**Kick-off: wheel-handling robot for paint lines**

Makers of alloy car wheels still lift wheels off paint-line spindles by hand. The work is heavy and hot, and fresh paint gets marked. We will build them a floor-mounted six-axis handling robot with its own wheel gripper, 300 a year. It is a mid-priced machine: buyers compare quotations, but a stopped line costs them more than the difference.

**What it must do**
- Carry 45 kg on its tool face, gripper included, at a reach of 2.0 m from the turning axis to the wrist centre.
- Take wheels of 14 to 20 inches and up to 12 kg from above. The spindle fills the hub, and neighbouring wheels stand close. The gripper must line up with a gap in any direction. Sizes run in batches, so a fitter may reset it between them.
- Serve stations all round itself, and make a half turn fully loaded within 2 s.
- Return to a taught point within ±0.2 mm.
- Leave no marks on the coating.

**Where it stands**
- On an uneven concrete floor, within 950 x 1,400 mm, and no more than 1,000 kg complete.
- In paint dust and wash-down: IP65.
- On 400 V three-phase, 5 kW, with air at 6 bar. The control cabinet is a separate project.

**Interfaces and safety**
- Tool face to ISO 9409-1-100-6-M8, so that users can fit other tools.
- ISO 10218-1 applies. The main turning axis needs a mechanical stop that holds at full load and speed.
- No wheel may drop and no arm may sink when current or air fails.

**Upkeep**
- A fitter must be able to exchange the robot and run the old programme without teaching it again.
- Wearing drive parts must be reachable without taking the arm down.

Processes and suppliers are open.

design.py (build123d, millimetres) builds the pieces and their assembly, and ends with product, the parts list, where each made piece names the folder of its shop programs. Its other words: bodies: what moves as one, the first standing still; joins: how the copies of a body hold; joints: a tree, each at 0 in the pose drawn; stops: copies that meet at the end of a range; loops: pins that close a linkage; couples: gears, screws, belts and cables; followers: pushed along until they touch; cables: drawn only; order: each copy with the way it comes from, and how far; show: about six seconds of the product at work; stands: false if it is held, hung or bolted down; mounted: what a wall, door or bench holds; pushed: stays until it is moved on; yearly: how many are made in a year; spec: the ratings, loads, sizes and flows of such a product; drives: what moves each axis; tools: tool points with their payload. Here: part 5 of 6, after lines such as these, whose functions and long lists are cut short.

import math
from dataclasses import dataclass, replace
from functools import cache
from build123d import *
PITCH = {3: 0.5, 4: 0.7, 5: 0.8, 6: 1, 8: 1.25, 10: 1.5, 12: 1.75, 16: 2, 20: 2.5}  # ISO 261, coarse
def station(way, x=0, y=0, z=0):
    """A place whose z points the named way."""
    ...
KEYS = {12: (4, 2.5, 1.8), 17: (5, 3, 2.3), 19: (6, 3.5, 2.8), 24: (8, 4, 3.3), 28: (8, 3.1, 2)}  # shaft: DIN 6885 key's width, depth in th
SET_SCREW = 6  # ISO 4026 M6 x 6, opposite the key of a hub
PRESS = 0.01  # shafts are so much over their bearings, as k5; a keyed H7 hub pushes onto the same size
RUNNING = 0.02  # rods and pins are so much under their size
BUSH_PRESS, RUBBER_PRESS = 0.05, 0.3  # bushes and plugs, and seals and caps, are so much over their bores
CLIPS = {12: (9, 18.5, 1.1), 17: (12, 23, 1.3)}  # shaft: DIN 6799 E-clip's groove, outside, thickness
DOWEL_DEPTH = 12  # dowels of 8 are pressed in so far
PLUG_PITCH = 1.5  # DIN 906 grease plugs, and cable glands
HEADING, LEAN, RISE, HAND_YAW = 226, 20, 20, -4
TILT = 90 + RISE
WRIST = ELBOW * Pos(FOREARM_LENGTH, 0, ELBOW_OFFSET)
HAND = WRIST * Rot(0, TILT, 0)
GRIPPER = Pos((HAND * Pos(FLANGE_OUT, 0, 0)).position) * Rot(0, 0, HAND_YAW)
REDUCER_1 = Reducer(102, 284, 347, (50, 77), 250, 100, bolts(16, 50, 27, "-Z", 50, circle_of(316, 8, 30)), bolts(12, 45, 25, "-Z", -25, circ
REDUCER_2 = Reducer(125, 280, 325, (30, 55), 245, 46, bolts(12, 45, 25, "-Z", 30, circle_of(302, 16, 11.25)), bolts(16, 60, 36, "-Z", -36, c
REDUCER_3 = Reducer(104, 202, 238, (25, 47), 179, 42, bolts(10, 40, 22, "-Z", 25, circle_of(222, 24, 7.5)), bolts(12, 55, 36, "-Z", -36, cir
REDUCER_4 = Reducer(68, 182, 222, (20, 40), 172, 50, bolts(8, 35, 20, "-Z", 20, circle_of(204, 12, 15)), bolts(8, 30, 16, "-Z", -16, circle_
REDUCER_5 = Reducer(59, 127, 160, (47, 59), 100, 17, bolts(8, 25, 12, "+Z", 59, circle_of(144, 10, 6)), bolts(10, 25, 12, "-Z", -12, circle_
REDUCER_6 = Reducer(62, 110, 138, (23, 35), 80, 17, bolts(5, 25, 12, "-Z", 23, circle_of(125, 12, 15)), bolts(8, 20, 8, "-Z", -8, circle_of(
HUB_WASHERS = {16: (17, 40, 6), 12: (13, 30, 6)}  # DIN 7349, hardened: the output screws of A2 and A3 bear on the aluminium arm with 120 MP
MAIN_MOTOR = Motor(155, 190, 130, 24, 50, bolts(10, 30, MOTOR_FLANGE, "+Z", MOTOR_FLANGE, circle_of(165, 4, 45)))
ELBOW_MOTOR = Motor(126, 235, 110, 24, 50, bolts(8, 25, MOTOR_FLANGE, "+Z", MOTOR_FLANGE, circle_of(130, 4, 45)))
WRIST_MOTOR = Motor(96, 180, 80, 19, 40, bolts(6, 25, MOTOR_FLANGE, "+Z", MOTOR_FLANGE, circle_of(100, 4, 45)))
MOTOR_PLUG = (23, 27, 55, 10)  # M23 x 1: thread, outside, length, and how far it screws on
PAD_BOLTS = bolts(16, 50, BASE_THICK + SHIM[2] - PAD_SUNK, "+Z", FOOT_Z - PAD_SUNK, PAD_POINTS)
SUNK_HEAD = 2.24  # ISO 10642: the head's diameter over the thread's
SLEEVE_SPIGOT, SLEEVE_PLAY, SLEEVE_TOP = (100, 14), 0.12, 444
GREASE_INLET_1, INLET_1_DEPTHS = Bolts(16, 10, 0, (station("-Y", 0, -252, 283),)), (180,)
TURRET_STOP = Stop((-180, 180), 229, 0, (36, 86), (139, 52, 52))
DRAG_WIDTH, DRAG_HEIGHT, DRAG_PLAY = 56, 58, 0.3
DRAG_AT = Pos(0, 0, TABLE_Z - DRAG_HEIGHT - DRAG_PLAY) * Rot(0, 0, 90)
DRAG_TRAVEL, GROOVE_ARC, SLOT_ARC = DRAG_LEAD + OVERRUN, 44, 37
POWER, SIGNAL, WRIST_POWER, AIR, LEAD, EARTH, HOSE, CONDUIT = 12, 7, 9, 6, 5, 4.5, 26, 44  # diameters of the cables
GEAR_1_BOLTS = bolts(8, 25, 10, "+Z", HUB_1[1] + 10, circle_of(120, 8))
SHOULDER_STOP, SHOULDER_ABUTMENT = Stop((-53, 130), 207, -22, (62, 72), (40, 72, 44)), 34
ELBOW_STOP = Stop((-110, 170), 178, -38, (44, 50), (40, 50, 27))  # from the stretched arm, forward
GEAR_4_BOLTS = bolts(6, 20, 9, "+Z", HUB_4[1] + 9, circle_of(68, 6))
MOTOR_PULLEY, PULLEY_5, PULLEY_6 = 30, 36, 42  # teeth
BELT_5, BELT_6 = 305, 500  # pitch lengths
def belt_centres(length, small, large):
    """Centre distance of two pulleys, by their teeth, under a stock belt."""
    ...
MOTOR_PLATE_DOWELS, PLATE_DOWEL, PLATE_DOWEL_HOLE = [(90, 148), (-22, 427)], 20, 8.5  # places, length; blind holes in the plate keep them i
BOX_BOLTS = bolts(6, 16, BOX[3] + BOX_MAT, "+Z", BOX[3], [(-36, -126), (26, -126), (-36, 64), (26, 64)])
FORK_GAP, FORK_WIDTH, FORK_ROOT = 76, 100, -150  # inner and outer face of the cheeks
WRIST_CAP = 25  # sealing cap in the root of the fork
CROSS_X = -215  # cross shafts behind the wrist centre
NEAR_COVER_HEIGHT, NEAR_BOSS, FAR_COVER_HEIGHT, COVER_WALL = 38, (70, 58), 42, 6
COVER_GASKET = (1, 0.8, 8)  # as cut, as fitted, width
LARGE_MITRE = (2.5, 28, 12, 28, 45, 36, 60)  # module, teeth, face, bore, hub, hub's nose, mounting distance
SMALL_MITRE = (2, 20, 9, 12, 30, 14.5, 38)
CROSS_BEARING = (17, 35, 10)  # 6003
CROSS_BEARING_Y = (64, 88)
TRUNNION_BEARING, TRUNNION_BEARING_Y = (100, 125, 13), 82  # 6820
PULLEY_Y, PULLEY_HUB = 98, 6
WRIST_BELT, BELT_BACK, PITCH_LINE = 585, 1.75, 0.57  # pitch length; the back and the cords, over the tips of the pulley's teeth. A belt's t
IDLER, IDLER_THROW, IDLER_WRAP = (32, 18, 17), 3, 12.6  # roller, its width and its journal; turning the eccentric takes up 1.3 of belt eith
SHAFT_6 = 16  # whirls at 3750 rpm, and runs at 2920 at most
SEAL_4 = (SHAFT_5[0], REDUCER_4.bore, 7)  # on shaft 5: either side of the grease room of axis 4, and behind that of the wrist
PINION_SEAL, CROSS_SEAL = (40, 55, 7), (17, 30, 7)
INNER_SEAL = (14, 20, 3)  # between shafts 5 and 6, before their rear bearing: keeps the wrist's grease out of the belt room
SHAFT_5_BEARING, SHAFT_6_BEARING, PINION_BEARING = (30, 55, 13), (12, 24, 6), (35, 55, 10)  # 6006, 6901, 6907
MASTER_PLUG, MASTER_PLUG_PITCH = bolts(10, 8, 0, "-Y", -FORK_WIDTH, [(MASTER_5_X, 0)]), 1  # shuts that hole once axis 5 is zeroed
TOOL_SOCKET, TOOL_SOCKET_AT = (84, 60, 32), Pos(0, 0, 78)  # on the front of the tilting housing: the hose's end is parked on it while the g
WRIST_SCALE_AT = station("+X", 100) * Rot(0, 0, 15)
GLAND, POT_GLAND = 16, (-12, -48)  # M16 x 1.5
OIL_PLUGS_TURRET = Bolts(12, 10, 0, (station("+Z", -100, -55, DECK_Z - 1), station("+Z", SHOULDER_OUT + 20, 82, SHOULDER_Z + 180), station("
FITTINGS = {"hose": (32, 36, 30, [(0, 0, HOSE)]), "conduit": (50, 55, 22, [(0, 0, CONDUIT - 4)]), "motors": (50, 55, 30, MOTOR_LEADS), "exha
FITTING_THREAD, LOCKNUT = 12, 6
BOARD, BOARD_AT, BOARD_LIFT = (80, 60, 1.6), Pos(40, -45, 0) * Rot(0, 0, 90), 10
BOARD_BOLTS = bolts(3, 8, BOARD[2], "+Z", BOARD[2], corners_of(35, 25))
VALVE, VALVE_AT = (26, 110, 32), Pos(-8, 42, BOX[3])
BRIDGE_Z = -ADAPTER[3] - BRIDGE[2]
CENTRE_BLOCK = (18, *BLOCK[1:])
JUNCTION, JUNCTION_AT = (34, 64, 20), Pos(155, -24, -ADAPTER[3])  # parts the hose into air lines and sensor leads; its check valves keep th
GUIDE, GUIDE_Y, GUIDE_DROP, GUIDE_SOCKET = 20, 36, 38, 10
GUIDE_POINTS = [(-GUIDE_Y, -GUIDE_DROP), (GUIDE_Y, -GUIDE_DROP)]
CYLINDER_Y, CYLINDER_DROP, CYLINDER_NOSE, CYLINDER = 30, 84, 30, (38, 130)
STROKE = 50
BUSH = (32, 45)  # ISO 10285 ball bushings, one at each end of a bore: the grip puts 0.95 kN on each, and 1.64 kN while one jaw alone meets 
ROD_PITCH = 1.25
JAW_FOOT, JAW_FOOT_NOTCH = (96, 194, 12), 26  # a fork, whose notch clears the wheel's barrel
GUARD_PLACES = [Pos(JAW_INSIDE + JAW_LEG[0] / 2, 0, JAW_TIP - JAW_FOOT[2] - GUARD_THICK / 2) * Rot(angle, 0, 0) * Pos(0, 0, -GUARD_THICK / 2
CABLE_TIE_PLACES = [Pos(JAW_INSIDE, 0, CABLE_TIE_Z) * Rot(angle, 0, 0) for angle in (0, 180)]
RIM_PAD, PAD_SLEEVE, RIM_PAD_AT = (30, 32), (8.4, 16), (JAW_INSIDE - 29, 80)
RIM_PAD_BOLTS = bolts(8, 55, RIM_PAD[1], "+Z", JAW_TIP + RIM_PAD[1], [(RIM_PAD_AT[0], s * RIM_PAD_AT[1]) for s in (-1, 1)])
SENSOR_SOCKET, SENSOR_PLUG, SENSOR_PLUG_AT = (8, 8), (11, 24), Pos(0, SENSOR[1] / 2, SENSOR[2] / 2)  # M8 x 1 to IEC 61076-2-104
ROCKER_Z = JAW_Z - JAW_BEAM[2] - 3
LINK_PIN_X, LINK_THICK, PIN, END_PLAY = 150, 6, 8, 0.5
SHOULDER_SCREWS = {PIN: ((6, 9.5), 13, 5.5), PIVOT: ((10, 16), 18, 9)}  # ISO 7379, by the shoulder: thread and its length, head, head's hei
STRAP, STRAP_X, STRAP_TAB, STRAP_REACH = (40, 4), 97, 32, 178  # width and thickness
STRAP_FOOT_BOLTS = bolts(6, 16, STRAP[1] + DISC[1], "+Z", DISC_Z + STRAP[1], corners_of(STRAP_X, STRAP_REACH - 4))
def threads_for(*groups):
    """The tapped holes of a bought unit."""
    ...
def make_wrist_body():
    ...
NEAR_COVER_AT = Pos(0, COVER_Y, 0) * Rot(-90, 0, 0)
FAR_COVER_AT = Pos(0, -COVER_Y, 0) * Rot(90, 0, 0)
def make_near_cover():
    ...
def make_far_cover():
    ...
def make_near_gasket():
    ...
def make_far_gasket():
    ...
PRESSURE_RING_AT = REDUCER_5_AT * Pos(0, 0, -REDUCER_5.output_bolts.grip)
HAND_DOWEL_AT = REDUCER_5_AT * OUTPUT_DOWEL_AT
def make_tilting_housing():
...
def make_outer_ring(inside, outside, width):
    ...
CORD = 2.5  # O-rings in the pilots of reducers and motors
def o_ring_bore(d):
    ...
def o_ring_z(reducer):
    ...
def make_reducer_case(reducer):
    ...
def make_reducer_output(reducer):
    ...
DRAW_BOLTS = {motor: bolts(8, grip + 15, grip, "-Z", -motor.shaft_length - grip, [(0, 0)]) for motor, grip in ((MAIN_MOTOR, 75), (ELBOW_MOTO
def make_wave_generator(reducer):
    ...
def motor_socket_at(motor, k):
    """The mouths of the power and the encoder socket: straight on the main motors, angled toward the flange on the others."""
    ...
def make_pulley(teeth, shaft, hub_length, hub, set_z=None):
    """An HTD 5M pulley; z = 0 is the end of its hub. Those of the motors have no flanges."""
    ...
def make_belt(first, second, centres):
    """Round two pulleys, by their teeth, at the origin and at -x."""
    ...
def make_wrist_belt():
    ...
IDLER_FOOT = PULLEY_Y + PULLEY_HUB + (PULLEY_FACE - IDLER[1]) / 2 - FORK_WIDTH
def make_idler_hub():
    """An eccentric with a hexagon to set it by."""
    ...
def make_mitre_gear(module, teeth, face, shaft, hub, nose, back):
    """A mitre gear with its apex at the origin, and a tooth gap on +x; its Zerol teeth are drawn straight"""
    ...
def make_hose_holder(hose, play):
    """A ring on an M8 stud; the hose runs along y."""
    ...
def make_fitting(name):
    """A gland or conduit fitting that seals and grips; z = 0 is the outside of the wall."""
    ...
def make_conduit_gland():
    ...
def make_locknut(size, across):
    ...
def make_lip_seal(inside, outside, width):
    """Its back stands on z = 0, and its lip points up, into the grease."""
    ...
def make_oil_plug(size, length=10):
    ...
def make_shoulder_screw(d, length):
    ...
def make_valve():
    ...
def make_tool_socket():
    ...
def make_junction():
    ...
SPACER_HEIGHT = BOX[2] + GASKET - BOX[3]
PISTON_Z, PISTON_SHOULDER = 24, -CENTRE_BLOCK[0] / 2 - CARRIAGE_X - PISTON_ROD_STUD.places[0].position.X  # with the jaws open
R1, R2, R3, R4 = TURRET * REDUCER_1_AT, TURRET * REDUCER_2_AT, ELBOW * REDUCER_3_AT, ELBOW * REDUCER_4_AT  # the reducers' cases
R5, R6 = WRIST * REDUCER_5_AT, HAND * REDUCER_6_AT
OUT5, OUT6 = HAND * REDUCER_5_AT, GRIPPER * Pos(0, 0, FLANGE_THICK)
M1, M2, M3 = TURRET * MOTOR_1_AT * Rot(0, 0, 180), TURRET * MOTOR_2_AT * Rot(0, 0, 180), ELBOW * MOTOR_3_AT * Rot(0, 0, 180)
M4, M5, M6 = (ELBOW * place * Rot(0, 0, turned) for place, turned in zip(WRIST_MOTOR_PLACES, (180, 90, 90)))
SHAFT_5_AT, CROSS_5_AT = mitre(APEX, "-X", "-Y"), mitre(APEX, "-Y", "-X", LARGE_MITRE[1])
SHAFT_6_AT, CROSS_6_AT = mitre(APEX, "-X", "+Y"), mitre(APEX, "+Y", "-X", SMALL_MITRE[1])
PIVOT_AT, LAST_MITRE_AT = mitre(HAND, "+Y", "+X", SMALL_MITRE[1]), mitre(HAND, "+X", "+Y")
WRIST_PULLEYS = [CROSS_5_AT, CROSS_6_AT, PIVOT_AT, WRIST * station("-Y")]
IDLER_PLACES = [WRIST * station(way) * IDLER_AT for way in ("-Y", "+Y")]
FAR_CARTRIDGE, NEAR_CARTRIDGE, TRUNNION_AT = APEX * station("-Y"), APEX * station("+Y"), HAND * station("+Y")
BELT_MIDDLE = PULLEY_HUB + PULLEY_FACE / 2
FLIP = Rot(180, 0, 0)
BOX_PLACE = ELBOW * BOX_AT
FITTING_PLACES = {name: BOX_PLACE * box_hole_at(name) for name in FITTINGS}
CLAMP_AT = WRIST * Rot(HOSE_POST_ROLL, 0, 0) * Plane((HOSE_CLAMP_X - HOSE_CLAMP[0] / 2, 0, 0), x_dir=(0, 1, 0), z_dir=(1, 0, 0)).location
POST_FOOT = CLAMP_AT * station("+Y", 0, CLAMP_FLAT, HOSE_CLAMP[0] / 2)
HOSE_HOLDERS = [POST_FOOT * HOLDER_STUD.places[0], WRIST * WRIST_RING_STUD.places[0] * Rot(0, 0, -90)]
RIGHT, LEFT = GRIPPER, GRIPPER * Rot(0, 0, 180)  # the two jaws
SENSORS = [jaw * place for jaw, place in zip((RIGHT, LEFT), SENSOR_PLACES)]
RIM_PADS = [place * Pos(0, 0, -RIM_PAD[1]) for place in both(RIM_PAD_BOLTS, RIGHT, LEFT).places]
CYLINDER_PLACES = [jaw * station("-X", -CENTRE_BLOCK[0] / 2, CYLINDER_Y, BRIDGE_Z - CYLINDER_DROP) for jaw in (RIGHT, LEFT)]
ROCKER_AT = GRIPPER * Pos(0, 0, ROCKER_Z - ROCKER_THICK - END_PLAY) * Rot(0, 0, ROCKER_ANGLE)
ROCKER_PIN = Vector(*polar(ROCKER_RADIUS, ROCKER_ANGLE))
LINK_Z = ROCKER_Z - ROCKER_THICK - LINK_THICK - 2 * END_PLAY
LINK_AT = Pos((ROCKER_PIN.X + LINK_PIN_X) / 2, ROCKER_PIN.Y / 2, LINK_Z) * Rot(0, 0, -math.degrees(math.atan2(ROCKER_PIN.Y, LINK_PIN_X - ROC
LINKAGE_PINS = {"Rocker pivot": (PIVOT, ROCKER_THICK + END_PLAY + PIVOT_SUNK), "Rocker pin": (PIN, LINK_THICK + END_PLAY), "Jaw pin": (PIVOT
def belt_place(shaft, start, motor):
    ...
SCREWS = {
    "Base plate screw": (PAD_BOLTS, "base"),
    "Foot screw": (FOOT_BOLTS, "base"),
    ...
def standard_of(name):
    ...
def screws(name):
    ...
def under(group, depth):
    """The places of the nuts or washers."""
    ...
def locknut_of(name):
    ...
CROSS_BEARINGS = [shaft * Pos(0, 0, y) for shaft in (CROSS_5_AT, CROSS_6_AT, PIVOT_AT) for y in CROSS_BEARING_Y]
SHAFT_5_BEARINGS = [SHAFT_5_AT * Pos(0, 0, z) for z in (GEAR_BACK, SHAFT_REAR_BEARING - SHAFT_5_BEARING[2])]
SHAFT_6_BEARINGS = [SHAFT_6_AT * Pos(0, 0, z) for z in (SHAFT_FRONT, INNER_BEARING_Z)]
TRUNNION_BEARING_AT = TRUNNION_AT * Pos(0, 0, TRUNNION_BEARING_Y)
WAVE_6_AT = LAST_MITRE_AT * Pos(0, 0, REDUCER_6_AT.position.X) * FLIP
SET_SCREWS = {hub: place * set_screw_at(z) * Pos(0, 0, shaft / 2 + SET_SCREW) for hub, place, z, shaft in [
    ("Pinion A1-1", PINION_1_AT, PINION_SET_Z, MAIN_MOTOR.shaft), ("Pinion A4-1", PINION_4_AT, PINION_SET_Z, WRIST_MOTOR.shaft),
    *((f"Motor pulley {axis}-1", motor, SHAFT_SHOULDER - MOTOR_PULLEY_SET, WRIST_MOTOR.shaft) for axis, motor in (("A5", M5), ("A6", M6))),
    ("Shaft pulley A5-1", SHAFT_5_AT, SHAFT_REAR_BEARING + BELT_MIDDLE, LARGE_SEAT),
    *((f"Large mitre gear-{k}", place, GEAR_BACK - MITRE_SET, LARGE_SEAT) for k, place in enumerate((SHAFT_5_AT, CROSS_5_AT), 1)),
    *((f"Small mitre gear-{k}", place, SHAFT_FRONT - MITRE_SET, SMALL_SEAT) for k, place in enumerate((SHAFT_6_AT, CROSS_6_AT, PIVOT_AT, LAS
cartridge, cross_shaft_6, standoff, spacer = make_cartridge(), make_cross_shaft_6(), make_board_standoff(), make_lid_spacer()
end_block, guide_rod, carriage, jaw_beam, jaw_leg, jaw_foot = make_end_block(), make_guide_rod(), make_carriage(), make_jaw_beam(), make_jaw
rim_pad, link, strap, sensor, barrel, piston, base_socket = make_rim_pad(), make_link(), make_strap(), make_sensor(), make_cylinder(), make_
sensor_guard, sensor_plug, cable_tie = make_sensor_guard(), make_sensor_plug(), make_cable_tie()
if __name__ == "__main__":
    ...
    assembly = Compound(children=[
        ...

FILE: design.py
        SHAFT_6_AT * Pos(0, 0, SHAFT_5_END) * make_pulley(PULLEY_6, SMALL_SEAT, PULLEY_HUB, SHAFT_6 - 1),  # Shaft pulley A6-1
        SHAFT_6_AT * Pos(0, 0, PULLEY_6_END) * make_clip(SMALL_SEAT),  # Shaft pulley clip-1
        belt_place(SHAFT_5_AT, SHAFT_REAR_BEARING, M5) * make_belt(PULLEY_5, MOTOR_PULLEY, belt_centres(BELT_5, MOTOR_PULLEY, PULLEY_5)),  # Motor belt A5-1
        belt_place(SHAFT_6_AT, SHAFT_5_END, M6) * make_belt(PULLEY_6, MOTOR_PULLEY, belt_centres(BELT_6, MOTOR_PULLEY, PULLEY_6)),  # Motor belt A6-1
        BOX_PLACE * make_box_mat(),  # Box mat-1
        BOX_PLACE * make_box(),  # Elbow box-1
        BOX_PLACE * LID_AT * make_box_lid(),  # Box lid-1
        BOX_PLACE * LID_AT * make_lid_gasket(),  # Lid gasket-1
        *[BOX_PLACE * place * spacer for place in BOX_BOLTS.places],  # Lid spacer
        *[BOX_PLACE * BOARD_AT * place * Pos(0, 0, -BOARD[2]) * standoff for place in BOARD_BOLTS.places],  # Board standoff
        BOX_PLACE * BOARD_AT * Pos(0, 0, BOARD_LIFT) * make_tool_board(),  # Tool board-1
        BOX_PLACE * VALVE_AT * make_valve(),  # Gripper valve-1
        FITTING_PLACES["hose"] * make_fitting("hose"),  # Hose gland-1
        FITTING_PLACES["conduit"] * make_conduit_gland(),  # Conduit gland-1
        FITTING_PLACES["motors"] * make_fitting("motors"),  # Motor cable gland-1
        FITTING_PLACES["exhaust"] * make_fitting("exhaust"),  # Exhaust gland-1
        locknut_of("hose"),  # Hose locknut-1
        *[locknut_of(name) for name in ("conduit", "motors")],  # Conduit locknut
        locknut_of("exhaust"),  # Exhaust locknut-1
        WRIST * FOREARM_AT * make_forearm_tube(),  # Forearm tube-1
        WRIST * FOREARM_AT * RETAINER_AT * make_bearing_retainer(),  # Bearing retainer-1
        CLAMP_AT * make_post_saddle(),  # Post saddle-1
        CLAMP_AT * make_saddle_cap(),  # Saddle cap-1
        POST_FOOT * Pos(0, 0, 15) * make_stud(POST_STUD.size, 30),  # Post stud-1
        POST_FOOT * make_hose_post(),  # Hose post-1
        *[place * make_hose_holder(HOSE, 1) for place in HOSE_HOLDERS],  # Hose holder
        SHAFT_5_AT * make_shaft_5(),  # Shaft A5-1
        SHAFT_6_AT * make_shaft_6(),  # Shaft A6-1
        SHAFT_5_AT * station("-Z", z=INNER_SEAL_Z) * make_lip_seal(*INNER_SEAL),  # Inner shaft seal-1
        *[place * make_inner_ring(*SHAFT_5_BEARING) for place in SHAFT_5_BEARINGS],  # Shaft bearing A5 inner
        *[place * make_outer_ring(*SHAFT_5_BEARING) for place in SHAFT_5_BEARINGS],  # Shaft bearing A5 outer
        *[place * make_inner_ring(*SHAFT_6_BEARING) for place in SHAFT_6_BEARINGS],  # Shaft bearing A6 inner
        *[place * make_outer_ring(*SHAFT_6_BEARING) for place in SHAFT_6_BEARINGS],  # Shaft bearing A6 outer
        *[place * Pos(0, 0, z) * make_key(LARGE_SEAT) for place, (_, z) in ((SHAFT_5_AT, SHAFT_5_KEYS[0]), (SHAFT_5_AT, SHAFT_5_KEYS[1]), (CROSS_5_AT, CROSS_5_KEYS[0]))],  # Large key
        *[place * Pos(0, 0, z) * make_key(SMALL_SEAT) for place, (_, z) in ((SHAFT_6_AT, SHAFT_6_KEYS[0]), (SHAFT_6_AT, SHAFT_6_KEYS[1]), (CROSS_6_AT, CROSS_6_KEYS[0]), (PIVOT_AT, CROSS_6_KEYS[0]))],  # Small key
        *[place * Pos(0, 0, PULLEY_KEY) * make_key(PULLEY_SEAT) for place in (CROSS_5_AT, CROSS_6_AT, PIVOT_AT)],  # Pulley key
        *[place * make_mitre_gear(*LARGE_MITRE) for place in (SHAFT_5_AT, CROSS_5_AT)],  # Large mitre gear
        *[place * make_mitre_gear(*SMALL_MITRE) for place in (SHAFT_6_AT, CROSS_6_AT, PIVOT_AT, LAST_MITRE_AT)],  # Small mitre gear
        *[place * make_set_screw() for place in SET_SCREWS.values()],  # Hub set screw
        WRIST * make_wrist_body(),  # Wrist body-1
        WRIST * MASTER_PLUG.places[0] * make_oil_plug(MASTER_PLUG.size, MASTER_PLUG.length),  # Mastering plug-1
        WRIST * station("-X", FORK_ROOT) * make_ring(0, WRIST_CAP + RUBBER_PRESS, 8),  # Wrist cap-1
        WRIST * NEAR_COVER_AT * station("-Z", CROSS_X, 0, NEAR_BOSS[1]) * make_ring(0, WRIST_CAP + 2 * BUSH_PRESS, COVER_WALL),  # Cover cap-1
        *[place * cartridge for place in (FAR_CARTRIDGE, NEAR_CARTRIDGE)],  # Cartridge
        CROSS_5_AT * make_cross_shaft_5(),  # Cross shaft A5-1
        *[place * cross_shaft_6 for place in (CROSS_6_AT, PIVOT_AT)],  # Cross shaft A6
        *[place * make_inner_ring(*CROSS_BEARING) for place in CROSS_BEARINGS],  # Cross bearing inner
        *[place * make_outer_ring(*CROSS_BEARING) for place in CROSS_BEARINGS],  # Cross bearing outer
        *[shaft * station("-Z", z=CROSS_BEARING_Y[1] - 2) * make_lip_seal(*CROSS_SEAL) for shaft in (CROSS_5_AT, CROSS_6_AT, PIVOT_AT)],  # Cross seal
        *[place * Pos(0, 0, PULLEY_Y) * make_pulley(MOTOR_PULLEY, PULLEY_SEAT, PULLEY_HUB, 22.5) for place in WRIST_PULLEYS],  # Wrist pulley
        *[place * Pos(0, 0, PULLEY_END) * make_clip(PULLEY_SEAT) for place in WRIST_PULLEYS],  # Wrist pulley clip
        *[WRIST * station(way) * Pos(0, 0, PULLEY_Y + BELT_MIDDLE) * make_wrist_belt() for way in ("-Y", "+Y")],  # Wrist belt
        *[place * make_idler_hub() for place in IDLER_PLACES],  # Idler hub
        *[place * Pos(0, 0, IDLER_FOOT) * make_ring(IDLER[2], IDLER[0], IDLER[1]) for place in IDLER_PLACES],  # Idler roller
        WRIST * NEAR_COVER_AT * make_near_cover(),  # Near cover-1
        WRIST * FAR_COVER_AT * make_far_cover(),  # Far cover-1
        WRIST * NEAR_COVER_AT * Pos(0, 0, -COVER_GASKET[1]) * make_near_gasket(),  # Near gasket-1
        WRIST * FAR_COVER_AT * Pos(0, 0, -COVER_GASKET[1]) * make_far_gasket(),  # Far gasket-1
        R5 * make_reducer_case(REDUCER_5),  # Reducer A5 case-1
        OUT5 * make_reducer_output(REDUCER_5),  # Reducer A5 output-1
        R5 * make_wave_generator(REDUCER_5),  # Reducer A5 input-1
        R5 * Pos(0, 0, o_ring_z(REDUCER_5)) * make_o_ring(o_ring_bore(REDUCER_5.body), CORD),  # O-ring A5-1
        HAND * make_tilting_housing(),  # Tilting housing-1
        HAND * PRESSURE_RING_AT * make_pressure_ring(),  # Pressure ring-1
        HAND * HAND_DOWEL_AT * Pos(0, 0, DOWEL_DEPTH) * FLIP * make_ring(0, PIN, PLATE_DOWEL),  # Output dowel-1
        HAND * WRIST_SCALE_AT * make_wrist_scale(),  # Wrist scale-1
        TRUNNION_AT * make_trunnion(),  # Trunnion-1
        TRUNNION_BEARING_AT * make_inner_ring(*TRUNNION_BEARING),  # Trunnion bearing inner-1
        TRUNNION_BEARING_AT * make_outer_ring(*TRUNNION_BEARING),  # Trunnion bearing outer-1
        HAND * TOOL_SOCKET_AT * make_tool_socket(),  # Tool socket-1
        R6 * make_reducer_case(REDUCER_6),  # Reducer A6 case-1
        OUT6 * make_reducer_output(REDUCER_6),  # Reducer A6 output-1
        WAVE_6_AT * make_wave_generator(REDUCER_6),  # Reducer A6 input-1
        R6 * Pos(0, 0, o_ring_z(REDUCER_6)) * make_o_ring(o_ring_bore(REDUCER_6.body), CORD),  # O-ring A6-1
        GRIPPER * make_tool_flange(),  # Tool flange-1
        GRIPPER * FLANGE_PIN_AT * Pos(0, 0, -DOWEL_DEPTH) * make_ring(0, PIN, 2 * DOWEL_DEPTH),  # Flange dowel-1
        GRIPPER * make_adapter(),  # Adapter-1
        GRIPPER * make_bridge(),  # Bridge-1
        GRIPPER * JUNCTION_AT * make_junction(),  # Gripper junction-1
        *[GRIPPER * place * end_block for place in BLOCK_PLACES[::2]],  # End block
        GRIPPER * BLOCK_PLACES[1] * make_centre_block(),  # Centre block-1
        *[GRIPPER * station("+X", -GUIDE_LENGTH / 2, y, BRIDGE_Z + z) * guide_rod for y, z in GUIDE_POINTS],  # Guide rod
        *[place * barrel for place in CYLINDER_PLACES],  # Cylinder barrel
        *[place * piston for place in CYLINDER_PLACES],  # Cylinder piston
        *[place * station("-Z", z=-CENTRE_BLOCK[0]) * make_locknut(CYLINDER_NOSE, 36) for place in CYLINDER_PLACES],  # Cylinder nut
        *[jaw * CARRIAGE_AT * carriage for jaw in (RIGHT, LEFT)],  # Carriage
        *[jaw * CARRIAGE_AT * station("+X", x, y, z) * make_ring(GUIDE + RUNNING, BUSH[0] + PRESS, BUSH[1]) for jaw in (RIGHT, LEFT) for x in BUSH_X for y, z in GUIDE_POINTS],  # Guide bush
        *[jaw * jaw_beam for jaw in (RIGHT, LEFT)],  # Jaw beam
        *[jaw * jaw_leg for jaw in (RIGHT, LEFT)],  # Jaw leg
        *[jaw * jaw_foot for jaw in (RIGHT, LEFT)],  # Jaw foot
        *[place * rim_pad for place in RIM_PADS],  # Rim pad
        *[place * make_washer(*PAD_SLEEVE, RIM_PAD[1]) for place in RIM_PADS],  # Pad sleeve
        *[place * make_nut(RIM_PAD_BOLTS.size) for place in under(SCREWS["Rim pad screw"][0], RIM_PAD_BOLTS.grip + JAW_FOOT[2])],  # Rim pad nut
        *[place * sensor for place in SENSORS],  # Wheel sensor
        *[place * SENSOR_PLUG_AT * sensor_plug for place in SENSORS],  # Sensor plug
        *[jaw * place * sensor_guard for jaw, place in zip((RIGHT, LEFT), GUARD_PLACES)],  # Sensor guard
        *[jaw * place * cable_tie for jaw, place in zip((RIGHT, LEFT), CABLE_TIE_PLACES)],  # Cable tie
        GRIPPER * Pos(0, 0, ROCKER_Z + ROCKER_POST[1] + ROCKER_POST_STUD.length) * make_stud(ROCKER_POST_STUD.size, 30),  # Rocker stud-1
        GRIPPER * Pos(0, 0, ROCKER_Z) * make_rocker_post(),  # Rocker post-1
        ROCKER_AT * make_rocker(),  # Rocker-1
        ROCKER_AT * FLIP * make_shoulder_screw(*LINKAGE_PINS["Rocker pivot"]),  # Rocker pivot-1
        *[jaw * LINK_AT * link for jaw in (RIGHT, LEFT)],  # Link
        *[jaw * Pos(ROCKER_PIN.X, ROCKER_PIN.Y, LINK_Z) * FLIP * make_shoulder_screw(*LINKAGE_PINS["Rocker pin"]) for jaw in (RIGHT, LEFT)],  # Rocker pin
        *[jaw * Pos(LINK_PIN_X, 0, LINK_Z) * FLIP * make_shoulder_screw(*LINKAGE_PINS["Jaw pin"]) for jaw in (RIGHT, LEFT)],  # Jaw pin
        *[jaw * Pos(s * STRAP_X, 0, 0) * strap for jaw in (RIGHT, LEFT) for s in (1, -1)],  # Strap
        GRIPPER * make_guard_disc(),  # Guard disc-1
        *[place * make_nut(STRAP_FOOT_BOLTS.size) for place in under(STRAP_FOOT_BOLTS.at(GRIPPER), STRAP_FOOT_BOLTS.grip)],  # Disc nut
        *screws("Base plate screw"),  # Base plate screw
        *screws("Foot screw"),  # Foot screw

        *screws("Wiper ring screw"),  # Wiper ring screw
        *screws("Keeper screw"),  # Keeper screw
        *screws("Drag buffer screw"),  # Drag buffer screw
        *screws("Sleeve screw"),  # Sleeve screw
        *screws("Pot cover screw"),  # Pot cover screw
        *screws("Battery screw"),  # Battery screw
        *screws("Zero post screw"),  # Zero post screw
        *screws("Scale screw"),  # Scale screw
        *screws("Connector plate screw"),  # Connector plate screw
        *screws("Base socket screw"),  # Base socket screw
        *screws("Earth screw"),  # Earth screw
        *screws("Output screw A1"),  # Output screw A1
        *screws("Case screw A1"),  # Case screw A1
        *screws("Centre gear screw A1"),  # Centre gear screw A1
        *screws("Motor screw A1"),  # Motor screw A1
        *screws("Case screw A2"),  # Case screw A2
        *screws("Motor screw A2"),  # Motor screw A2
        *screws("Input gear screw A2"),  # Input gear screw A2
        *screws("Shoulder buffer screw"),  # Shoulder buffer screw
        *screws("Zero plate screw"),  # Zero plate screw
        *screws("Output screw A2"),  # Output screw A2
        *screws("Output screw A3"),  # Output screw A3
        *[place * make_washer(*HUB_WASHERS[16]) for place in under(SCREWS["Output screw A2"][0], 0)],  # Output washer A2
        *[place * make_washer(*HUB_WASHERS[12]) for place in under(SCREWS["Output screw A3"][0], 0)],  # Output washer A3
        *screws("Elbow buffer screw"),  # Elbow buffer screw
        *screws("Rating plate screw"),  # Rating plate screw
        *screws("Case screw A3"),  # Case screw A3
        *screws("Motor screw A3"),  # Motor screw A3
        *screws("Input gear screw A3"),  # Input gear screw A3
        *screws("Case screw A4"),  # Case screw A4
        *screws("Centre gear screw A4"),  # Centre gear screw A4
        *screws("Motor plate screw"),  # Motor plate screw
        *screws("Motor screw A4"),  # Motor screw A4
        *screws("Belt motor screw"),  # Belt motor screw
        *[place * make_washer(5.3, 10, 1) for place in under(SCREWS["Belt motor screw"][0], 0)],  # Belt motor washer
        *screws("Belt cover screw"),  # Belt cover screw
        *screws("Box earth screw"),  # Box earth screw
        *screws("Valve screw"),  # Valve screw
        *screws("Board screw"),  # Board screw
        *screws("Lid screw"),  # Lid screw
        *screws("Bracket screw"),  # Bracket screw
        *screws("Output screw A4"),  # Output screw A4
        *screws("Retainer screw"),  # Retainer screw
        *screws("Wrist screw"),  # Wrist screw
        *screws("Cartridge screw"),  # Cartridge screw
        *screws("Case screw A5"),  # Case screw A5
        *screws("Idler screw"),  # Idler screw
        *screws("Near cover screw"),  # Near cover screw
        *screws("Far cover screw"),  # Far cover screw
        *screws("Clamp screw"),  # Clamp screw
        *screws("Output screw A5"),  # Output screw A5
        *screws("Trunnion screw"),  # Trunnion screw
        *screws("Case screw A6"),  # Case screw A6
        *screws("Tool socket screw"),  # Tool socket screw
        *screws("Wrist scale screw"),  # Wrist scale screw
        *screws("Output screw A6"),  # Output screw A6
        *screws("Adapter bolt"),  # Adapter bolt
        *screws("Bridge bolt"),  # Bridge bolt
        *screws("Block screw"),  # Block screw
        *screws("Guide rod screw"),  # Guide rod screw
        *screws("Junction screw"),  # Junction screw
        *screws("Strap screw"),  # Strap screw
        *screws("Disc screw"),  # Disc screw
        *screws("Jaw beam screw"),  # Jaw beam screw
        *screws("Jaw leg screw"),  # Jaw leg screw
        *screws("Jaw foot screw"),  # Jaw foot screw
        *screws("Rim pad screw"),  # Rim pad screw
        *screws("Sensor screw"),  # Sensor screw
    ])

# ---------------------------------------------------------------- the product

YELLOW, BLACK, BLUE, NAVY = "#e8a400 paint", "black paint", "#1f5c99 paint", "#1c2460 paint"
IRON, LIGHT_ALLOY, PLATE_STEEL, BAR_ALLOY = "ductile iron", "aluminium A356", "mild steel S235", "aluminium 6061-T6"
GEAR_STEEL, SHAFT_STEEL, CARBON_STEEL, SHEET_ALLOY = "case-hardening steel 16MnCr5", "alloy steel 42CrMo4", "steel C45", "aluminium 5052-H32"
MADE = {
    "Floor pad": (PLATE_STEEL, "zinc steel"), "Shim": (PLATE_STEEL, "zinc steel"), "Base plate": (PLATE_STEEL, "zinc steel"),
    "Pedestal": (IRON, YELLOW), "Wiper ring": ("structural steel S355", YELLOW), "Pot cover": (LIGHT_ALLOY, YELLOW), "Zero post": (PLATE_STEEL, YELLOW),
    "Axis scale": (SHEET_ALLOY, BLACK), "Connector plate": (PLATE_STEEL, YELLOW), "Cable sleeve": (CARBON_STEEL, "steel"),
    "Centre gear A1": (GEAR_STEEL, "steel"), "Pinion A1": (GEAR_STEEL, "steel"), "Turret": (IRON, YELLOW), "Zero plate": (PLATE_STEEL, "zinc steel"),
    "Lower arm": (LIGHT_ALLOY, YELLOW), "Rating plate": (SHEET_ALLOY, "aluminium"), "Elbow housing": (LIGHT_ALLOY, YELLOW),
    "Centre gear A4": (GEAR_STEEL, "steel"), "Pinion A4": (GEAR_STEEL, "steel"), "Motor plate": (BAR_ALLOY, YELLOW),
    "Pot gasket": ("foam", "black rubber"), "Connector gasket": ("foam", "black rubber"),  # closed-cell EPDM
    "Box mat": ("rubber EPDM", "black rubber"), "Elbow box": ("stainless steel 304", "stainless steel"), "Box lid": ("stainless steel 304", "stainless steel"), "Tool board": ("FR4", "green plastic"),
    "Forearm tube": (LIGHT_ALLOY, YELLOW), "Post saddle": (BAR_ALLOY, "aluminium"), "Saddle cap": (BAR_ALLOY, "aluminium"), "Hose post": (BAR_ALLOY, "aluminium"),
    "Shaft A5": (SHAFT_STEEL, "steel"), "Shaft A6": (SHAFT_STEEL, "steel"), "Cross shaft A5": (SHAFT_STEEL, "steel"), "Cross shaft A6": (SHAFT_STEEL, "steel"),
    "Wrist body": (LIGHT_ALLOY, YELLOW), "Cartridge": (BAR_ALLOY, "aluminium"), "Near cover": (LIGHT_ALLOY, YELLOW), "Far cover": (LIGHT_ALLOY, YELLOW),
    "Tilting housing": (LIGHT_ALLOY, YELLOW), "Trunnion": (CARBON_STEEL, "steel"), "Tool flange": (CARBON_STEEL, "blackened steel"),
    "Adapter": (BAR_ALLOY, "aluminium"), "Bridge": (BAR_ALLOY, "aluminium"), "End block": (BAR_ALLOY, BLUE), "Centre block": (BAR_ALLOY, NAVY),
    "Guide rod": ("hardened shaft steel", "chrome"), "Carriage": (BAR_ALLOY, BLACK), "Jaw beam": (BAR_ALLOY, "aluminium"), "Jaw leg": (BAR_ALLOY, "aluminium"),
    "Jaw foot": (BAR_ALLOY, "aluminium"), "Rim pad": ("TPU", "light grey plastic"), "Rocker post": (CARBON_STEEL, "blackened steel"),
    "Rocker": (PLATE_STEEL, "blackened steel"), "Link": (PLATE_STEEL, "blackened steel"), "Strap": (SHEET_ALLOY, "aluminium"), "Guard disc": (SHEET_ALLOY, "aluminium"),
    "Near gasket": ("rubber EPDM", "black rubber"), "Far gasket": ("rubber EPDM", "black rubber"),
    "Drag stop": (SHAFT_STEEL, "blackened steel"), "Belt cover": (SHEET_ALLOY, YELLOW), "Lid gasket": ("foam", "black rubber"), "Sensor guard": (SHEET_ALLOY, "aluminium"),
    "Conduit bracket": (PLATE_STEEL, BLACK), "Bearing retainer": (PLATE_STEEL, "blackened steel"), "Pressure ring": ("wear steel 450 HB", "steel"), "Wrist scale": (SHEET_ALLOY, "aluminium"),
}
PAINTED_SCREWS = ("Wiper ring screw", "Pot cover screw", "Zero post screw", "Output screw A4", "Wrist screw", "Near cover screw", "Far cover screw")  # sprayed with the robot


def bought(name, grams, finish="steel", material="steel", threads=()):
    return {"bought": name, "grams": grams, "finish": finish, "material": material, **({"threads": list(threads)} if threads else {})}


def thread(male, d, start, end, pitch=None, place=Location()):
    return {"male": male, "d": d, "pitch": pitch or PITCH[d], "from": tuple((place * Pos(0, 0, start)).position), "to": tuple((place * Pos(0, 0, end)).position)}


def reducer_parts(axis, name, reducer, grams, hub_screws=()):
    """Case, output and input of a reducer, with their masses."""
    threads = (), threads_for(reducer.output_bolts), threads_for(*hub_screws)
    return {f"Reducer {axis} {part}": bought(name, g, YELLOW if axis in ("A2", "A3", "A4") and part != "input" or (axis, part) == ("A6", "case") else "steel", threads=t) for part, g, t in zip(("case", "output", "input"), grams, threads)}


def motor_parts(kind, name, motor, grams):
    mouths = [motor_socket_at(motor, k) for k in (0, 1)]
    threads = {"rotor": threads_for(DRAW_BOLTS[motor]) if motor in DRAW_BOLTS else (),
               "brake": [{"male": True, "d": MOTOR_PLUG[0], "pitch": 1, "from": tuple((mouth * Pos(0, 0, -MOTOR_PLUG[3] - 2)).position), "to": tuple(mouth.position)} for mouth in mouths]}
    return {f"{kind} motor {part}": bought(name, g, "steel" if part == "rotor" else BLACK, threads=threads.get(part, ())) for part, g in zip(("stator", "rotor", "brake", "encoder"), grams)}


def bearing_parts(kind, name, grams=None):
    return {f"{kind} {ring}": bought(name, grams * share) if grams else {"bought": name} for ring, share in (("inner", 0.25), ("outer", 0.75))}


def o_ring(d):
    return {"bought": f"ORING {o_ring_bore(d)}x{CORD}"}


def set_thread(z, shaft, hub):
    return [{"male": False, "d": SET_SCREW, "pitch": PITCH[SET_SCREW], "from": (-hub / 2, 0, z), "to": (-shaft / 2, 0, z)}]


def pulley(teeth, shaft, grams, set_z=None, hub=34):
    return bought(f"timing pulley HTD 5M, {teeth} teeth, 15 wide, bore {shaft} with keyway {KEYS[shaft][0]} x {KEYS[shaft][2]} to DIN 6885", grams, threads=set_thread(set_z, shaft, hub) if set_z else ())


def mitre_gear(grams, module, teeth, face, shaft, hub, nose, back):
    return bought(f"hardened and ground Zerol mitre gear of a matched pair, module {module}, {teeth} teeth, bore {shaft} with keyway {KEYS[shaft][0]} x {KEYS[shaft][2]} to DIN 6885", grams, threads=set_thread(back - MITRE_SET, shaft, hub))


def timing_belt(length):
    return bought(f"timing belt HTD {length}-5M-15", round(length * 0.06), "black rubber", "rubber CR")


def rubber(name, grams):
    return bought(name, grams, "black rubber", "rubber NBR")


def lip_seal(size, grams):
    return bought("radial lip seal DIN 3760 {} x {} x {} FKM".format(*size), grams, "black rubber", "rubber FKM")


def fitting(name, kind, grams):
    size = FITTINGS[name][0]
    return bought(f"{kind}, M{size} x 1.5, IP 68", grams, "nickel", "brass", [thread(True, size, 0, -FITTING_THREAD, PLUG_PITCH)])


def locknut(size, grams):
    return bought(f"locknut M{size} x 1.5", grams, "zinc steel", threads=[thread(False, size, 0, LOCKNUT, PLUG_PITCH)])


def shoulder_screw(d, length, grams):
    size, reach = SHOULDER_SCREWS[d][0]
    return bought(f"shoulder screw {d} x {length:g}, M{size}", grams, "blackened steel", threads=[thread(True, size, -length, -length - reach)])


def grease_plug(size, grams, length=10, pitch=PLUG_PITCH):
    return bought(f"taper plug DIN 906 M{size} x {pitch}", grams, "blackened steel", threads=[thread(True, size, 0, -length, pitch)])


PIECES = {
    **{name: {"folder": name.lower().replace(" ", "_"), "material": material, "finish": finish} for name, (material, finish) in MADE.items()},
    **{name: {"bought": f"{standard_of(name)} M{g.size}x{g.length}", **({"finish": YELLOW} if name in PAINTED_SCREWS else {})} for name, (g, _) in SCREWS.items()},
    "Base plate screw": bought("countersunk socket screw ISO 10642 M16 x 50, class 10.9", 95, "blackened steel", threads=[thread(True, PAD_BOLTS.size, (1 - SUNK_HEAD) * PAD_BOLTS.size / 2, -PAD_BOLTS.length)]),
    **reducer_parts("A1", "hollow cycloidal reducer RV-200C, ratio 34.86, 1960 N m", REDUCER_1, (22000, 31700, 1900), [GEAR_1_BOLTS]),
    **reducer_parts("A2", "cycloidal reducer RV-320E, ratio 171, 3136 N m", REDUCER_2, (17000, 26200, 800)),
    **reducer_parts("A3", "cycloidal reducer RV-160N, ratio 156, 1600 N m", REDUCER_3, (8000, 13500, 600)),
    **reducer_parts("A4", "hollow cycloidal reducer RV-50C, ratio 32.54, 490 N m", REDUCER_4, (5000, 8800, 800), [GEAR_4_BOLTS]),
    **reducer_parts("A5", "sealed high-torque strain wave reducer unit, size 40, ratio 80, 268 N m, with input shaft", REDUCER_5, (2700, 1600, 700)),
    **reducer_parts("A6", "strain wave reducer unit, size 32, ratio 50, with input shaft", REDUCER_6, (1700, 1100, 400)),
    **motor_parts("Main", "AC servo motor 400 V 4.5 kW, 22 N m, 56 N m peak, 4500 rpm, with 24 V brake and absolute encoder", MAIN_MOTOR, (11000, 4500, 2500, 800)),
    **motor_parts("Elbow", "AC servo motor 400 V 2.5 kW, 12 N m, 30 N m peak, 4500 rpm, with 24 V brake and absolute encoder", ELBOW_MOTOR, (8200, 3300, 1500, 500)),
    **motor_parts("Wrist", "AC servo motor 400 V 1.5 kW, 4.8 N m, 14.3 N m peak, 5000 rpm, with 24 V brake and absolute encoder", WRIST_MOTOR, (3300, 1300, 700, 300)),
    **bearing_parts("Pinion bearing", "ball bearing 6907-2RS, 35 x 55 x 10", 80), **bearing_parts("Trunnion bearing", "ball bearing 6820-2RS, 100 x 125 x 13", 310),
    **bearing_parts("Shaft bearing A5", "ball bearing 6006-2RS, 30 x 55 x 13", 120), **bearing_parts("Shaft bearing A6", "ball bearing 6901-2RS, 12 x 24 x 6", 11), **bearing_parts("Cross bearing", "BEARING 6003"),
    **{f"O-ring {axis}": o_ring(r.body) for axis, r in (("A1", REDUCER_1), ("A2", REDUCER_2), ("A3", REDUCER_3), ("A4", REDUCER_4), ("A5", REDUCER_5), ("A6", REDUCER_6))},
    **{f"{kind} motor O-ring": o_ring(m.spigot) for kind, m in (("Main", MAIN_MOTOR), ("Elbow", ELBOW_MOTOR), ("Wrist", WRIST_MOTOR))},
    "Motor pulley A5": pulley(MOTOR_PULLEY, WRIST_MOTOR.shaft, 300, MOTOR_PULLEY_SET), "Motor pulley A6": pulley(MOTOR_PULLEY, WRIST_MOTOR.shaft, 220, MOTOR_PULLEY_SET),
    "Shaft pulley A5": pulley(PULLEY_5, LARGE_SEAT, 290, BELT_MIDDLE, 50), "Shaft pulley A6": pulley(PULLEY_6, SMALL_SEAT, 480), "Wrist pulley": pulley(MOTOR_PULLEY, PULLEY_SEAT, 230),
    "Motor belt A5": timing_belt(BELT_5), "Motor belt A6": timing_belt(BELT_6), "Wrist belt": timing_belt(WRIST_BELT),
    **{f"Idler {part}": bought("eccentric tension roller 32 x 18, throw 3, on sealed ball bearings", grams) for part, grams in (("hub", 40), ("roller", 65))},
    "Large mitre gear": mitre_gear(480, *LARGE_MITRE), "Small mitre gear": mitre_gear(130, *SMALL_MITRE),
    "Large key": bought("low parallel key DIN 6885-3 A 8x5x14", 4), "Small key": bought("parallel key DIN 6885 A 4x4x14", 2), "Pulley key": bought("parallel key DIN 6885 A 5x5x14", 3),
    "Wrist pulley clip": {"bought": f"DIN6799 {CLIPS[PULLEY_SEAT][0]}"}, "Shaft pulley clip": {"bought": f"DIN6799 {CLIPS[SMALL_SEAT][0]}"},
    "Sleeve seal": rubber("radial lip seal DIN 3760 95 x 120 x 12 NBR", 70), "Shaft seal": lip_seal(SEAL_4, 12), "Pinion seal": lip_seal(PINION_SEAL, 14), "Cross seal": lip_seal(CROSS_SEAL, 6),
    "Inner shaft seal": bought("radial lip seal G {} x {} x {} FKM".format(*INNER_SEAL), 1, "black rubber", "rubber FKM"),
    "Sleeve O-ring": o_ring(SLEEVE_SPIGOT[0]), "Harness grommet": rubber("split cable entry grommet 90 with fifteen bores and a ribbed socket for a conduit NW 36, NBR, IP 65", 140), "Deck plug": bought("ribbed blanking plug for a hole of 9", 1, YELLOW, "PE"),
    "Hub cap": rubber("sealing cap 62 x 8 NBR", 25), "Wrist cap": rubber("sealing cap 25 x 8 NBR", 5),  # steel cups with a rubber skin, drawn solid
    "Sleeve bush": bought("edge bush for a hole of 85, polyamide", 4, "black plastic", "PA6"), "Earth lug": bought("ring cable lug M6, 4 to 6 mm2", 3, "tin", "copper"),
    "Partition plug": bought("expander sealing plug 10 x 12", 7),
    **{name: bought("stop buffer {} x {} x {}, polyurethane 95 Shore A bonded to a steel bar".format(*stop.buffer), grams, "black plastic", "TPU")
       for name, stop, grams in (("Drag buffer", TURRET_STOP, 640), ("Shoulder buffer", SHOULDER_STOP, 410), ("Elbow buffer", ELBOW_STOP, 165))},
    "Cable gland": {"bought": f"GLAND M{GLAND}", "finish": "black plastic"},
    "Hose gland": fitting("hose", "conduit gland NW 21", 70), "Conduit gland": {**fitting("conduit", "90 degree swivel conduit gland NW 36 with strain relief", 130), "finish": "black plastic", "material": "PA6"},
    "Motor cable gland": fitting("motors", "cable gland with a split insert for eight cables", 210), "Exhaust gland": fitting("exhaust", "bulkhead gland with exhaust silencer for a tube of 6", 30),
    "Hose locknut": locknut(32, 18), "Conduit locknut": locknut(50, 35), "Exhaust locknut": locknut(16, 8), "Cylinder nut": locknut(CYLINDER_NOSE, 18),
    "Motor plug": bought("circular cable plug M23, keyed, IP 67", 110, BLACK, "zinc", [thread(False, MOTOR_PLUG[0], -MOTOR_PLUG[3], 0, 1)]),
    "Earth washer": bought("serrated washer DIN 6798 A 6.4", 0.4, "zinc steel"), "Earth nut": {"bought": "ISO7040 M6"},
    "Output washer A2": bought("hardened washer DIN 7349 17 x 40 x 6", 48), "Output washer A3": bought("hardened washer DIN 7349 13 x 30 x 6", 27),
    "Foot dowel": {"bought": "ISO2338 16x40"}, "Foot diamond pin": bought("diamond locating pin 16 m6 x 40, hardened", 55), "Cover cap": bought("core plug DIN 443 25, stainless", 8, "stainless steel", "stainless steel"),
    "Conduit holder": bought("conduit clamp NW 36 on an M8 stud, with a rib that grips a corrugation", 70, "black plastic", "PA6", [thread(True, 8, 0, -12)]),
    "Hose holder": bought("sliding conduit ring NW 21 on an M8 stud", 45, "light grey plastic", "PA6", [thread(True, 8, 0, -12)]),
    "Harness ring": bought("hinged sliding ring for a bundle of 60, on an M8 stud", 80, "black plastic", "PA6", [thread(True, 8, 0, -12)]),
    "Floor anchor": bought("concrete screw anchor 16 with washer, its part above the floor", 80, "zinc steel"),
    "Lifting eye": bought("eye bolt DIN 580 M12", 180, "zinc steel", threads=[thread(True, 12, 0, -20)]),
    "Grease plug": grease_plug(OIL_PLUGS_TURRET.size, 7), "Grease inlet plug": {**grease_plug(GREASE_INLET_1.size, 13), "finish": YELLOW},
    "Mastering plug": grease_plug(MASTER_PLUG.size, 4, MASTER_PLUG.length, MASTER_PLUG_PITCH),
    "Base socket": bought("bulkhead housing 24 B with six keyed modules (power 500 V 40 A, signals, air) and a sealed rear hood with cable glands", 520, "grey paint", "aluminium"),
    "Encoder battery": bought("lithium battery pack 3.6 V 17 Ah with fuse, for the encoders", 220, "black plastic", "ABS"),
    "Gripper valve": bought("5/2 solenoid valve G1/8, 24 V 2 W, spring return, with a check valve in its supply", 190, "black plastic", "aluminium"),
    "Tool socket": bought("blind parking block for a hose coupling, with dust cap", 190, "black plastic", "PA6"),
    "Gripper junction": bought("junction block with two pilot-operated check valves, four air outlets and two sensor sockets", 120, "aluminium", "aluminium"),
    "Wheel sensor": bought("photoelectric sensor 24 V PNP, 40 x 22 x 14", 30, "#3a78b0 plastic", "ABS", [thread(True, SENSOR_SOCKET[0], 0, SENSOR_SOCKET[1], 1, SENSOR_PLUG_AT)]),
    "Cable tie": bought("cable tie 7.6 x 370, polyamide", 5, "white plastic", "PA6"),
    "Sensor plug": bought("moulded cable plug M8, 3 pins, IP 67", 6, "orange plastic", "PA6", [thread(False, SENSOR_SOCKET[0], 0, SENSOR_SOCKET[1] + 1, 1)]),
    "Pad sleeve": bought("spacer sleeve 8.4 x 16 x 32", 37, "zinc steel"),
    "Lid spacer": bought("hexagon spacer M6, male and female", 42, "zinc steel", threads=[thread(True, 6, 0, -BOX_BOLTS.length), thread(False, 6, SPACER_HEIGHT, SPACER_HEIGHT - 12)]),
    "Board standoff": {"bought": f"STANDOFF M3x{BOARD_LIFT}"},  # self-clinching, drawn without its collar
    "Cylinder barrel": bought(f"round air cylinder 32 x {STROKE}, double acting, 10 bar", 420, "stainless steel", threads=[thread(True, CYLINDER_NOSE, 0, -26, 1.5)]),
    "Cylinder piston": bought(f"round air cylinder 32 x {STROKE}, double acting, 10 bar", 190, "chrome", threads=[thread(True, PISTON_ROD_STUD.size, PISTON_SHOULDER, PISTON_SHOULDER - PISTON_ROD_STUD.length, ROD_PITCH)]),
    "Guide bush": bought("self-aligning high-load linear ball bushing 20 x 32 x 45, ten ball tracks, with wipers, static rating 2530 N", 80),
    **{name: shoulder_screw(*size, grams) for (name, size), grams in zip(LINKAGE_PINS.items(), (42, 10, 51))},
    "Diamond pin": bought("diamond locating pin 8 m6 x 20, hardened", 7), "Belt motor washer": {"bought": "ISO7089 M5"}, "Hub set screw": {"bought": f"ISO4026 M{SET_SCREW}x{SET_SCREW}"},
    **{name: {"bought": f"ISO2338 {PIN}x{PLATE_DOWEL}"} for name in ("Motor plate dowel", "Post dowel", "Wrist dowel", "Output dowel")}, "Flange dowel": {"bought": "ISO2338 8x24"}, "Post stud": {"bought": "ROD M10x30"}, "Rocker stud": {"bought": "ROD M10x30"},
    "Rim pad nut": {"bought": "ISO7040 M8"}, "Disc nut": {"bought": "ISO7040 M6"},
}


def one(*names, copy=1):
    return [f"{name}-{copy}" for name in names]


def some(name, *copies):
    return [f"{name}-{k}" for k in copies]


def each(name, count=None, part=0, parts=1):
    """All copies of a name, or one of some equal parts of them."""
    share = (count or len(SCREWS[name][0].places)) // parts
    return some(name, *range(part * share + 1, (part + 1) * share + 1))


def screws_of(body, part=0, parts=1):
    return [copy for name, (_, carrier) in SCREWS.items() if carrier == body for copy in each(name, part=part, parts=parts)]


def motor_ring(kind, copy):
    """The belt motors stand in a dry room, and have none."""
    return [] if kind == "Wrist" and copy > 1 else [f"{kind} motor O-ring-{copy}"]


def motor_case(kind, copy=1):
    return one(*(f"{kind} motor {part}" for part in ("stator", "brake", "encoder")), copy=copy) + motor_ring(kind, copy)


def jaw_parts(k):
    return [*one("Carriage", "Cylinder piston", "Jaw beam", "Jaw leg", "Jaw foot", "Sensor guard", "Wheel sensor", "Sensor plug", "Cable tie", "Jaw pin", copy=k + 1), *screws_of("jaws", k, 2),
            *each("Guide bush", 8, k, 2), *each("Rim pad", 4, k, 2), *each("Pad sleeve", 4, k, 2), *each("Rim pad nut", 4, k, 2)]


GLANDS = {"hose": one("Hose gland", "Hose locknut"), "conduit": one("Conduit gland", "Conduit locknut"), "motors": ["Motor cable gland-1", "Conduit locknut-2"], "exhaust": one("Exhaust gland", "Exhaust locknut")}

# Belts, and the balls of bearings, are counted to the body that they run in
BODIES = {
    "base": one("Pedestal"),
    "drag stop": one("Drag stop"),
    "turret": [*one("Turret", "Reducer A1 case", "O-ring A1", "Sleeve seal", "Zero plate", "Reducer A2 case", "O-ring A2"), *each("Lifting eye", 2), *each("Grease plug", 3), *each("Shoulder buffer", 2),
               "Harness grommet-1", *each("Deck plug", 8), *each("Motor plug", 4), *motor_case("Main"), *motor_case("Main", 2), *screws_of("turret")],
    "centre gear 1": [*one("Centre gear A1", "Reducer A1 input"), *screws_of("centre gear 1")],
    "rotor 1": one("Main motor rotor", "Pinion A1"),
    "rotor 2": ["Main motor rotor-2", "Reducer A2 input-1", *screws_of("rotor 2")],
    "lower arm": [*one("Lower arm", "Reducer A2 output", "Reducer A3 output", "Rating plate"), *each("Hub cap", 2), *each("Elbow buffer", 2), *each("Conduit holder", 2),
                  *each("Output washer A2", 12), *each("Output washer A3", 12), "Grease plug-12", *screws_of("lower arm")],
    "elbow": [*one("Elbow housing", "Reducer A3 case", "O-ring A3", "Reducer A4 case", "O-ring A4", "Pinion bearing outer", "Motor plate", "Motor belt A5", "Motor belt A6", "Box mat", "Elbow box", "Box lid", "Tool board", "Gripper valve"),
              *one("Belt cover", "Pinion seal", "Lid gasket", "Earth nut"), *one("Shaft seal", "Earth washer", "Earth lug", copy=2), *(copy for pair in GLANDS.values() for copy in pair),
              *some("Grease plug", 4, 5, 6, 7), *some("Motor plug", *range(5, 13)), "Shaft bearing A5 outer-2", *each("Partition plug", 3), "Motor plate dowel-1", "Diamond pin-1", *each("Belt motor washer", 8),
              *each("Lid spacer", 4), *each("Board standoff", 4), "Conduit bracket-1", "Conduit holder-3",
              *motor_case("Elbow"), *motor_case("Wrist"), *motor_case("Wrist", 2), *motor_case("Wrist", 3), *screws_of("elbow")],
    "rotor 3": [*one("Elbow motor rotor", "Reducer A3 input"), *screws_of("rotor 3")],
    "centre gear 4": [*one("Centre gear A4", "Reducer A4 input"), *screws_of("centre gear 4")],
    "rotor 4": one("Wrist motor rotor", "Pinion A4", "Pinion bearing inner"),
    "rotor 5": ["Wrist motor rotor-2", "Motor pulley A5-1"],
    "rotor 6": ["Wrist motor rotor-3", "Motor pulley A6-1"],
    "forearm": [*one("Forearm tube", "Reducer A4 output", "Shaft seal", "Post stud", "Hose post", "Hose holder", "Shaft bearing A5 outer", "Wrist body", "Wrist cap", "Near cover", "Far cover", "Near gasket", "Far gasket", "Reducer A5 case", "O-ring A5", "Trunnion bearing outer"),
                *one("Post saddle", "Saddle cap", "Wrist dowel", "Cover cap", "Bearing retainer", "Mastering plug"), "Hose holder-2", "Shaft seal-3", *each("Cross seal", 2), *some("Grease plug", 8, 9), *each("Cartridge", 2), *each("Cross bearing outer", 4), *each("Wrist belt", 2), *each("Idler hub", 2), *screws_of("forearm")],
    "idler 5": ["Idler roller-1"],
    "idler 6": ["Idler roller-2"],
    "shaft 5": [*one("Shaft A5", "Shaft pulley A5", "Large mitre gear", "Inner shaft seal"), *each("Large key", 2), *each("Shaft bearing A5 inner", 2), *each("Shaft bearing A6 outer", 2)],
    "shaft 6": [*one("Shaft A6", "Shaft pulley A6", "Small mitre gear"), *each("Small key", 2), *each("Shaft bearing A6 inner", 2)],
    "cross shaft 5": [*one("Cross shaft A5", "Pulley key", "Wrist pulley"), "Large mitre gear-2", "Large key-3", *some("Cross bearing inner", 1, 2)],
    "cross shaft 6": ["Cross shaft A6-1", *one("Pulley key", "Wrist pulley", "Small mitre gear", copy=2), "Small key-3", *some("Cross bearing inner", 3, 4)],
    "wave generator 5": ["Reducer A5 input-1", "Wrist pulley-4"],
    "hand": [*one("Tilting housing", "Reducer A5 output", "Trunnion", "Trunnion bearing inner", "Tool socket", "Reducer A6 case", "O-ring A6", "Pressure ring", "Output dowel", "Wrist scale"),
             *some("Cross bearing outer", 5, 6), "Cross seal-3", *some("Grease plug", 10, 11), *screws_of("hand")],
    "pivot shaft": ["Cross shaft A6-2", *one("Pulley key", "Wrist pulley", "Small mitre gear", copy=3), "Small key-4", *some("Cross bearing inner", 5, 6)],
    "wave generator 6": ["Reducer A6 input-1", "Small mitre gear-4"],
    "tool": [*one("Tool flange", "Reducer A6 output", "Flange dowel", "Adapter", "Bridge", "Gripper junction", "Centre block", "Rocker stud", "Rocker post", "Rocker pivot", "Guard disc"),
             *each("End block", 2), *each("Guide rod", 2), *each("Cylinder barrel", 2), *each("Cylinder nut", 2), *each("Strap", 4), *each("Disc nut", 4), *screws_of("tool")],
    "right jaw": jaw_parts(0),
    "left jaw": jaw_parts(1),
    "rocker": ["Rocker-1", *each("Rocker pin", 2)],
    "right link": ["Link-1"],
    "left link": ["Link-2"],
}
CLIPPED = {"Shaft pulley clip-1": "shaft 6", **dict(zip(each("Wrist pulley clip", 4), ("cross shaft 5", "cross shaft 6", "pivot shaft", "wave generator 5")))}
SET_IN = dict(zip(SET_SCREWS, each("Hub set screw", len(SET_SCREWS))))
for body, copies in BODIES.items():
    copies += [clip for clip, shaft in CLIPPED.items() if shaft == body] + [screw for hub, screw in SET_IN.items() if hub in copies]

PRESS_FITS = [
    ("Sleeve seal-1", "Turret-1"), ("Shaft seal-1", "Reducer A4 output-1"), ("Wrist cap-1", "Wrist body-1"), ("Flange dowel-1", "Tool flange-1"),
    ("Pinion bearing inner-1", "Pinion A4-1"), ("Shaft bearing A5 outer-1", "Forearm tube-1"), ("Shaft seal-3", "Forearm tube-1"), ("Wrist dowel-1", "Wrist body-1"), ("Cover cap-1", "Near cover-1"),
    ("Trunnion bearing outer-1", "Wrist body-1"), ("Trunnion bearing inner-1", "Trunnion-1"), ("Inner shaft seal-1", "Shaft A5-1"), ("Output dowel-1", "Reducer A5 output-1"),
    ("Sleeve bush-1", "Cable sleeve-1"), ("Foot dowel-1", "Base plate-1"), ("Foot diamond pin-1", "Base plate-1"), ("Post dowel-1", "Pedestal-1"), ("Diamond pin-2", "Pedestal-1"),
    *((copy, "Turret-1") for copy in each("Deck plug", 8) + one("Harness grommet")),
    *zip(each("Cross seal", 3), each("Cartridge", 2) + one("Trunnion")),
    *((copy, "Lower arm-1") for copy in each("Hub cap", 2)),
    *((copy, "Elbow housing-1") for copy in each("Partition plug", 3) + one("Motor plate dowel", "Diamond pin", "Pinion seal") + ["Shaft seal-2"]),
    *((copy, "Elbow box-1") for copy in each("Board standoff", 4)),
    *((copy, BODIES[body][0]) for body in ("shaft 5", "shaft 6", "cross shaft 5", "cross shaft 6", "pivot shaft") for copy in BODIES[body] if "bearing" in copy),
    *zip(each("Cross bearing outer", 6), some("Cartridge", 1, 1, 2, 2) + some("Trunnion", 1, 1)),
    *((copy, f"Carriage-{k + 1}") for k in (0, 1) for copy in each("Guide bush", 8, k, 2)),
]


def spot(place, *point):
    return tuple(round(c, 3) for c in (place * Pos(*point)).position)


def heading(place, *way):
    return tuple(round(c, 6) for c in ((place * Pos(*(way or (0, 0, 1)))).position - place.position).normalized())


def hinge(name, on, moves, place, limits=None, drawn=0):
    """A hinge about the z of a place; its limits are the controller's, and the robot is drawn at the given angle."""
    return {"name": name, "type": "hinge", "on": on, "moves": moves, "at": spot(place), "axis": heading(place), **({"range": [limit - drawn for limit in limits]} if limits else {})}


JOINTS = [
    hinge("A1", "base", "turret", R1, TURRET_STOP.limits, HEADING - 270),
    hinge("drag stop", "base", "drag stop", DRAG_AT * Pos(0, 0, DRAG_HEIGHT / 2), (-DRAG_TRAVEL, DRAG_TRAVEL)),
    hinge("A2", "turret", "lower arm", R2, SHOULDER_STOP.limits, LEAN),
    hinge("A3", "lower arm", "elbow", R3, ELBOW_STOP.limits, 90 - LEAN - RISE),  # folded far, the gripper or the box would meet the turret: the controller keeps them apart
    # The wrist's ranges are the robot's own, whose shafts run inside it. This gripper's hose follows A4 a quarter turn either way, A5 from -30 to 123,
    # and A6 from -20 to 180, the half turn that two like jaws need; its tool data limit the axes so
    hinge("A4", "elbow", "forearm", R4 * FLIP, (-2700, 2700)),
    hinge("A5", "forearm", "hand", WRIST * station("+Y"), (-123, 123), TILT),
    hinge("A6", "hand", "tool", R6 * FLIP, (-2700, 2700)),
    *(hinge(body, on, body, place) for body, on, place in [
        ("centre gear 1", "turret", R1), ("rotor 1", "turret", M1), ("rotor 2", "turret", M2), ("rotor 3", "elbow", M3), ("centre gear 4", "elbow", R4), ("rotor 4", "elbow", M4),
        ("rotor 5", "elbow", M5), ("rotor 6", "elbow", M6), ("shaft 5", "forearm", SHAFT_5_AT), ("shaft 6", "forearm", SHAFT_6_AT), ("cross shaft 5", "forearm", CROSS_5_AT),
        ("cross shaft 6", "forearm", CROSS_6_AT), ("wave generator 5", "forearm", R5), ("pivot shaft", "hand", PIVOT_AT), ("wave generator 6", "hand", LAST_MITRE_AT),
        ("idler 5", "forearm", IDLER_PLACES[0]), ("idler 6", "forearm", IDLER_PLACES[1]), ("rocker", "tool", ROCKER_AT)]),
    {"name": "grip", "type": "slide", "on": "tool", "moves": "right jaw", "at": spot(RIGHT * CARRIAGE_AT, 0, 0, -GUIDE_DROP), "axis": heading(RIGHT, -1, 0, 0), "range": [0, STROKE]},
    {"name": "left jaw", "type": "slide", "on": "tool", "moves": "left jaw", "at": spot(LEFT * CARRIAGE_AT, 0, 0, -GUIDE_DROP), "axis": heading(LEFT, -1, 0, 0)},
    *(hinge(f"{name} link", "rocker", f"{name} link", jaw * Pos(ROCKER_PIN.X, ROCKER_PIN.Y, LINK_Z)) for name, jaw in (("right", RIGHT), ("left", LEFT))),
]


def geared(follows, drive, ratio, follower, driver, **more):
    return {"follows": follows, "drive": drive, "ratio": ratio, "between": [follower, driver], **more}


def belted(follows, drive, follower, driver, belt, **more):
    return {"follows": follows, "drive": drive, "between": [follower, driver], "belt": belt, **more}
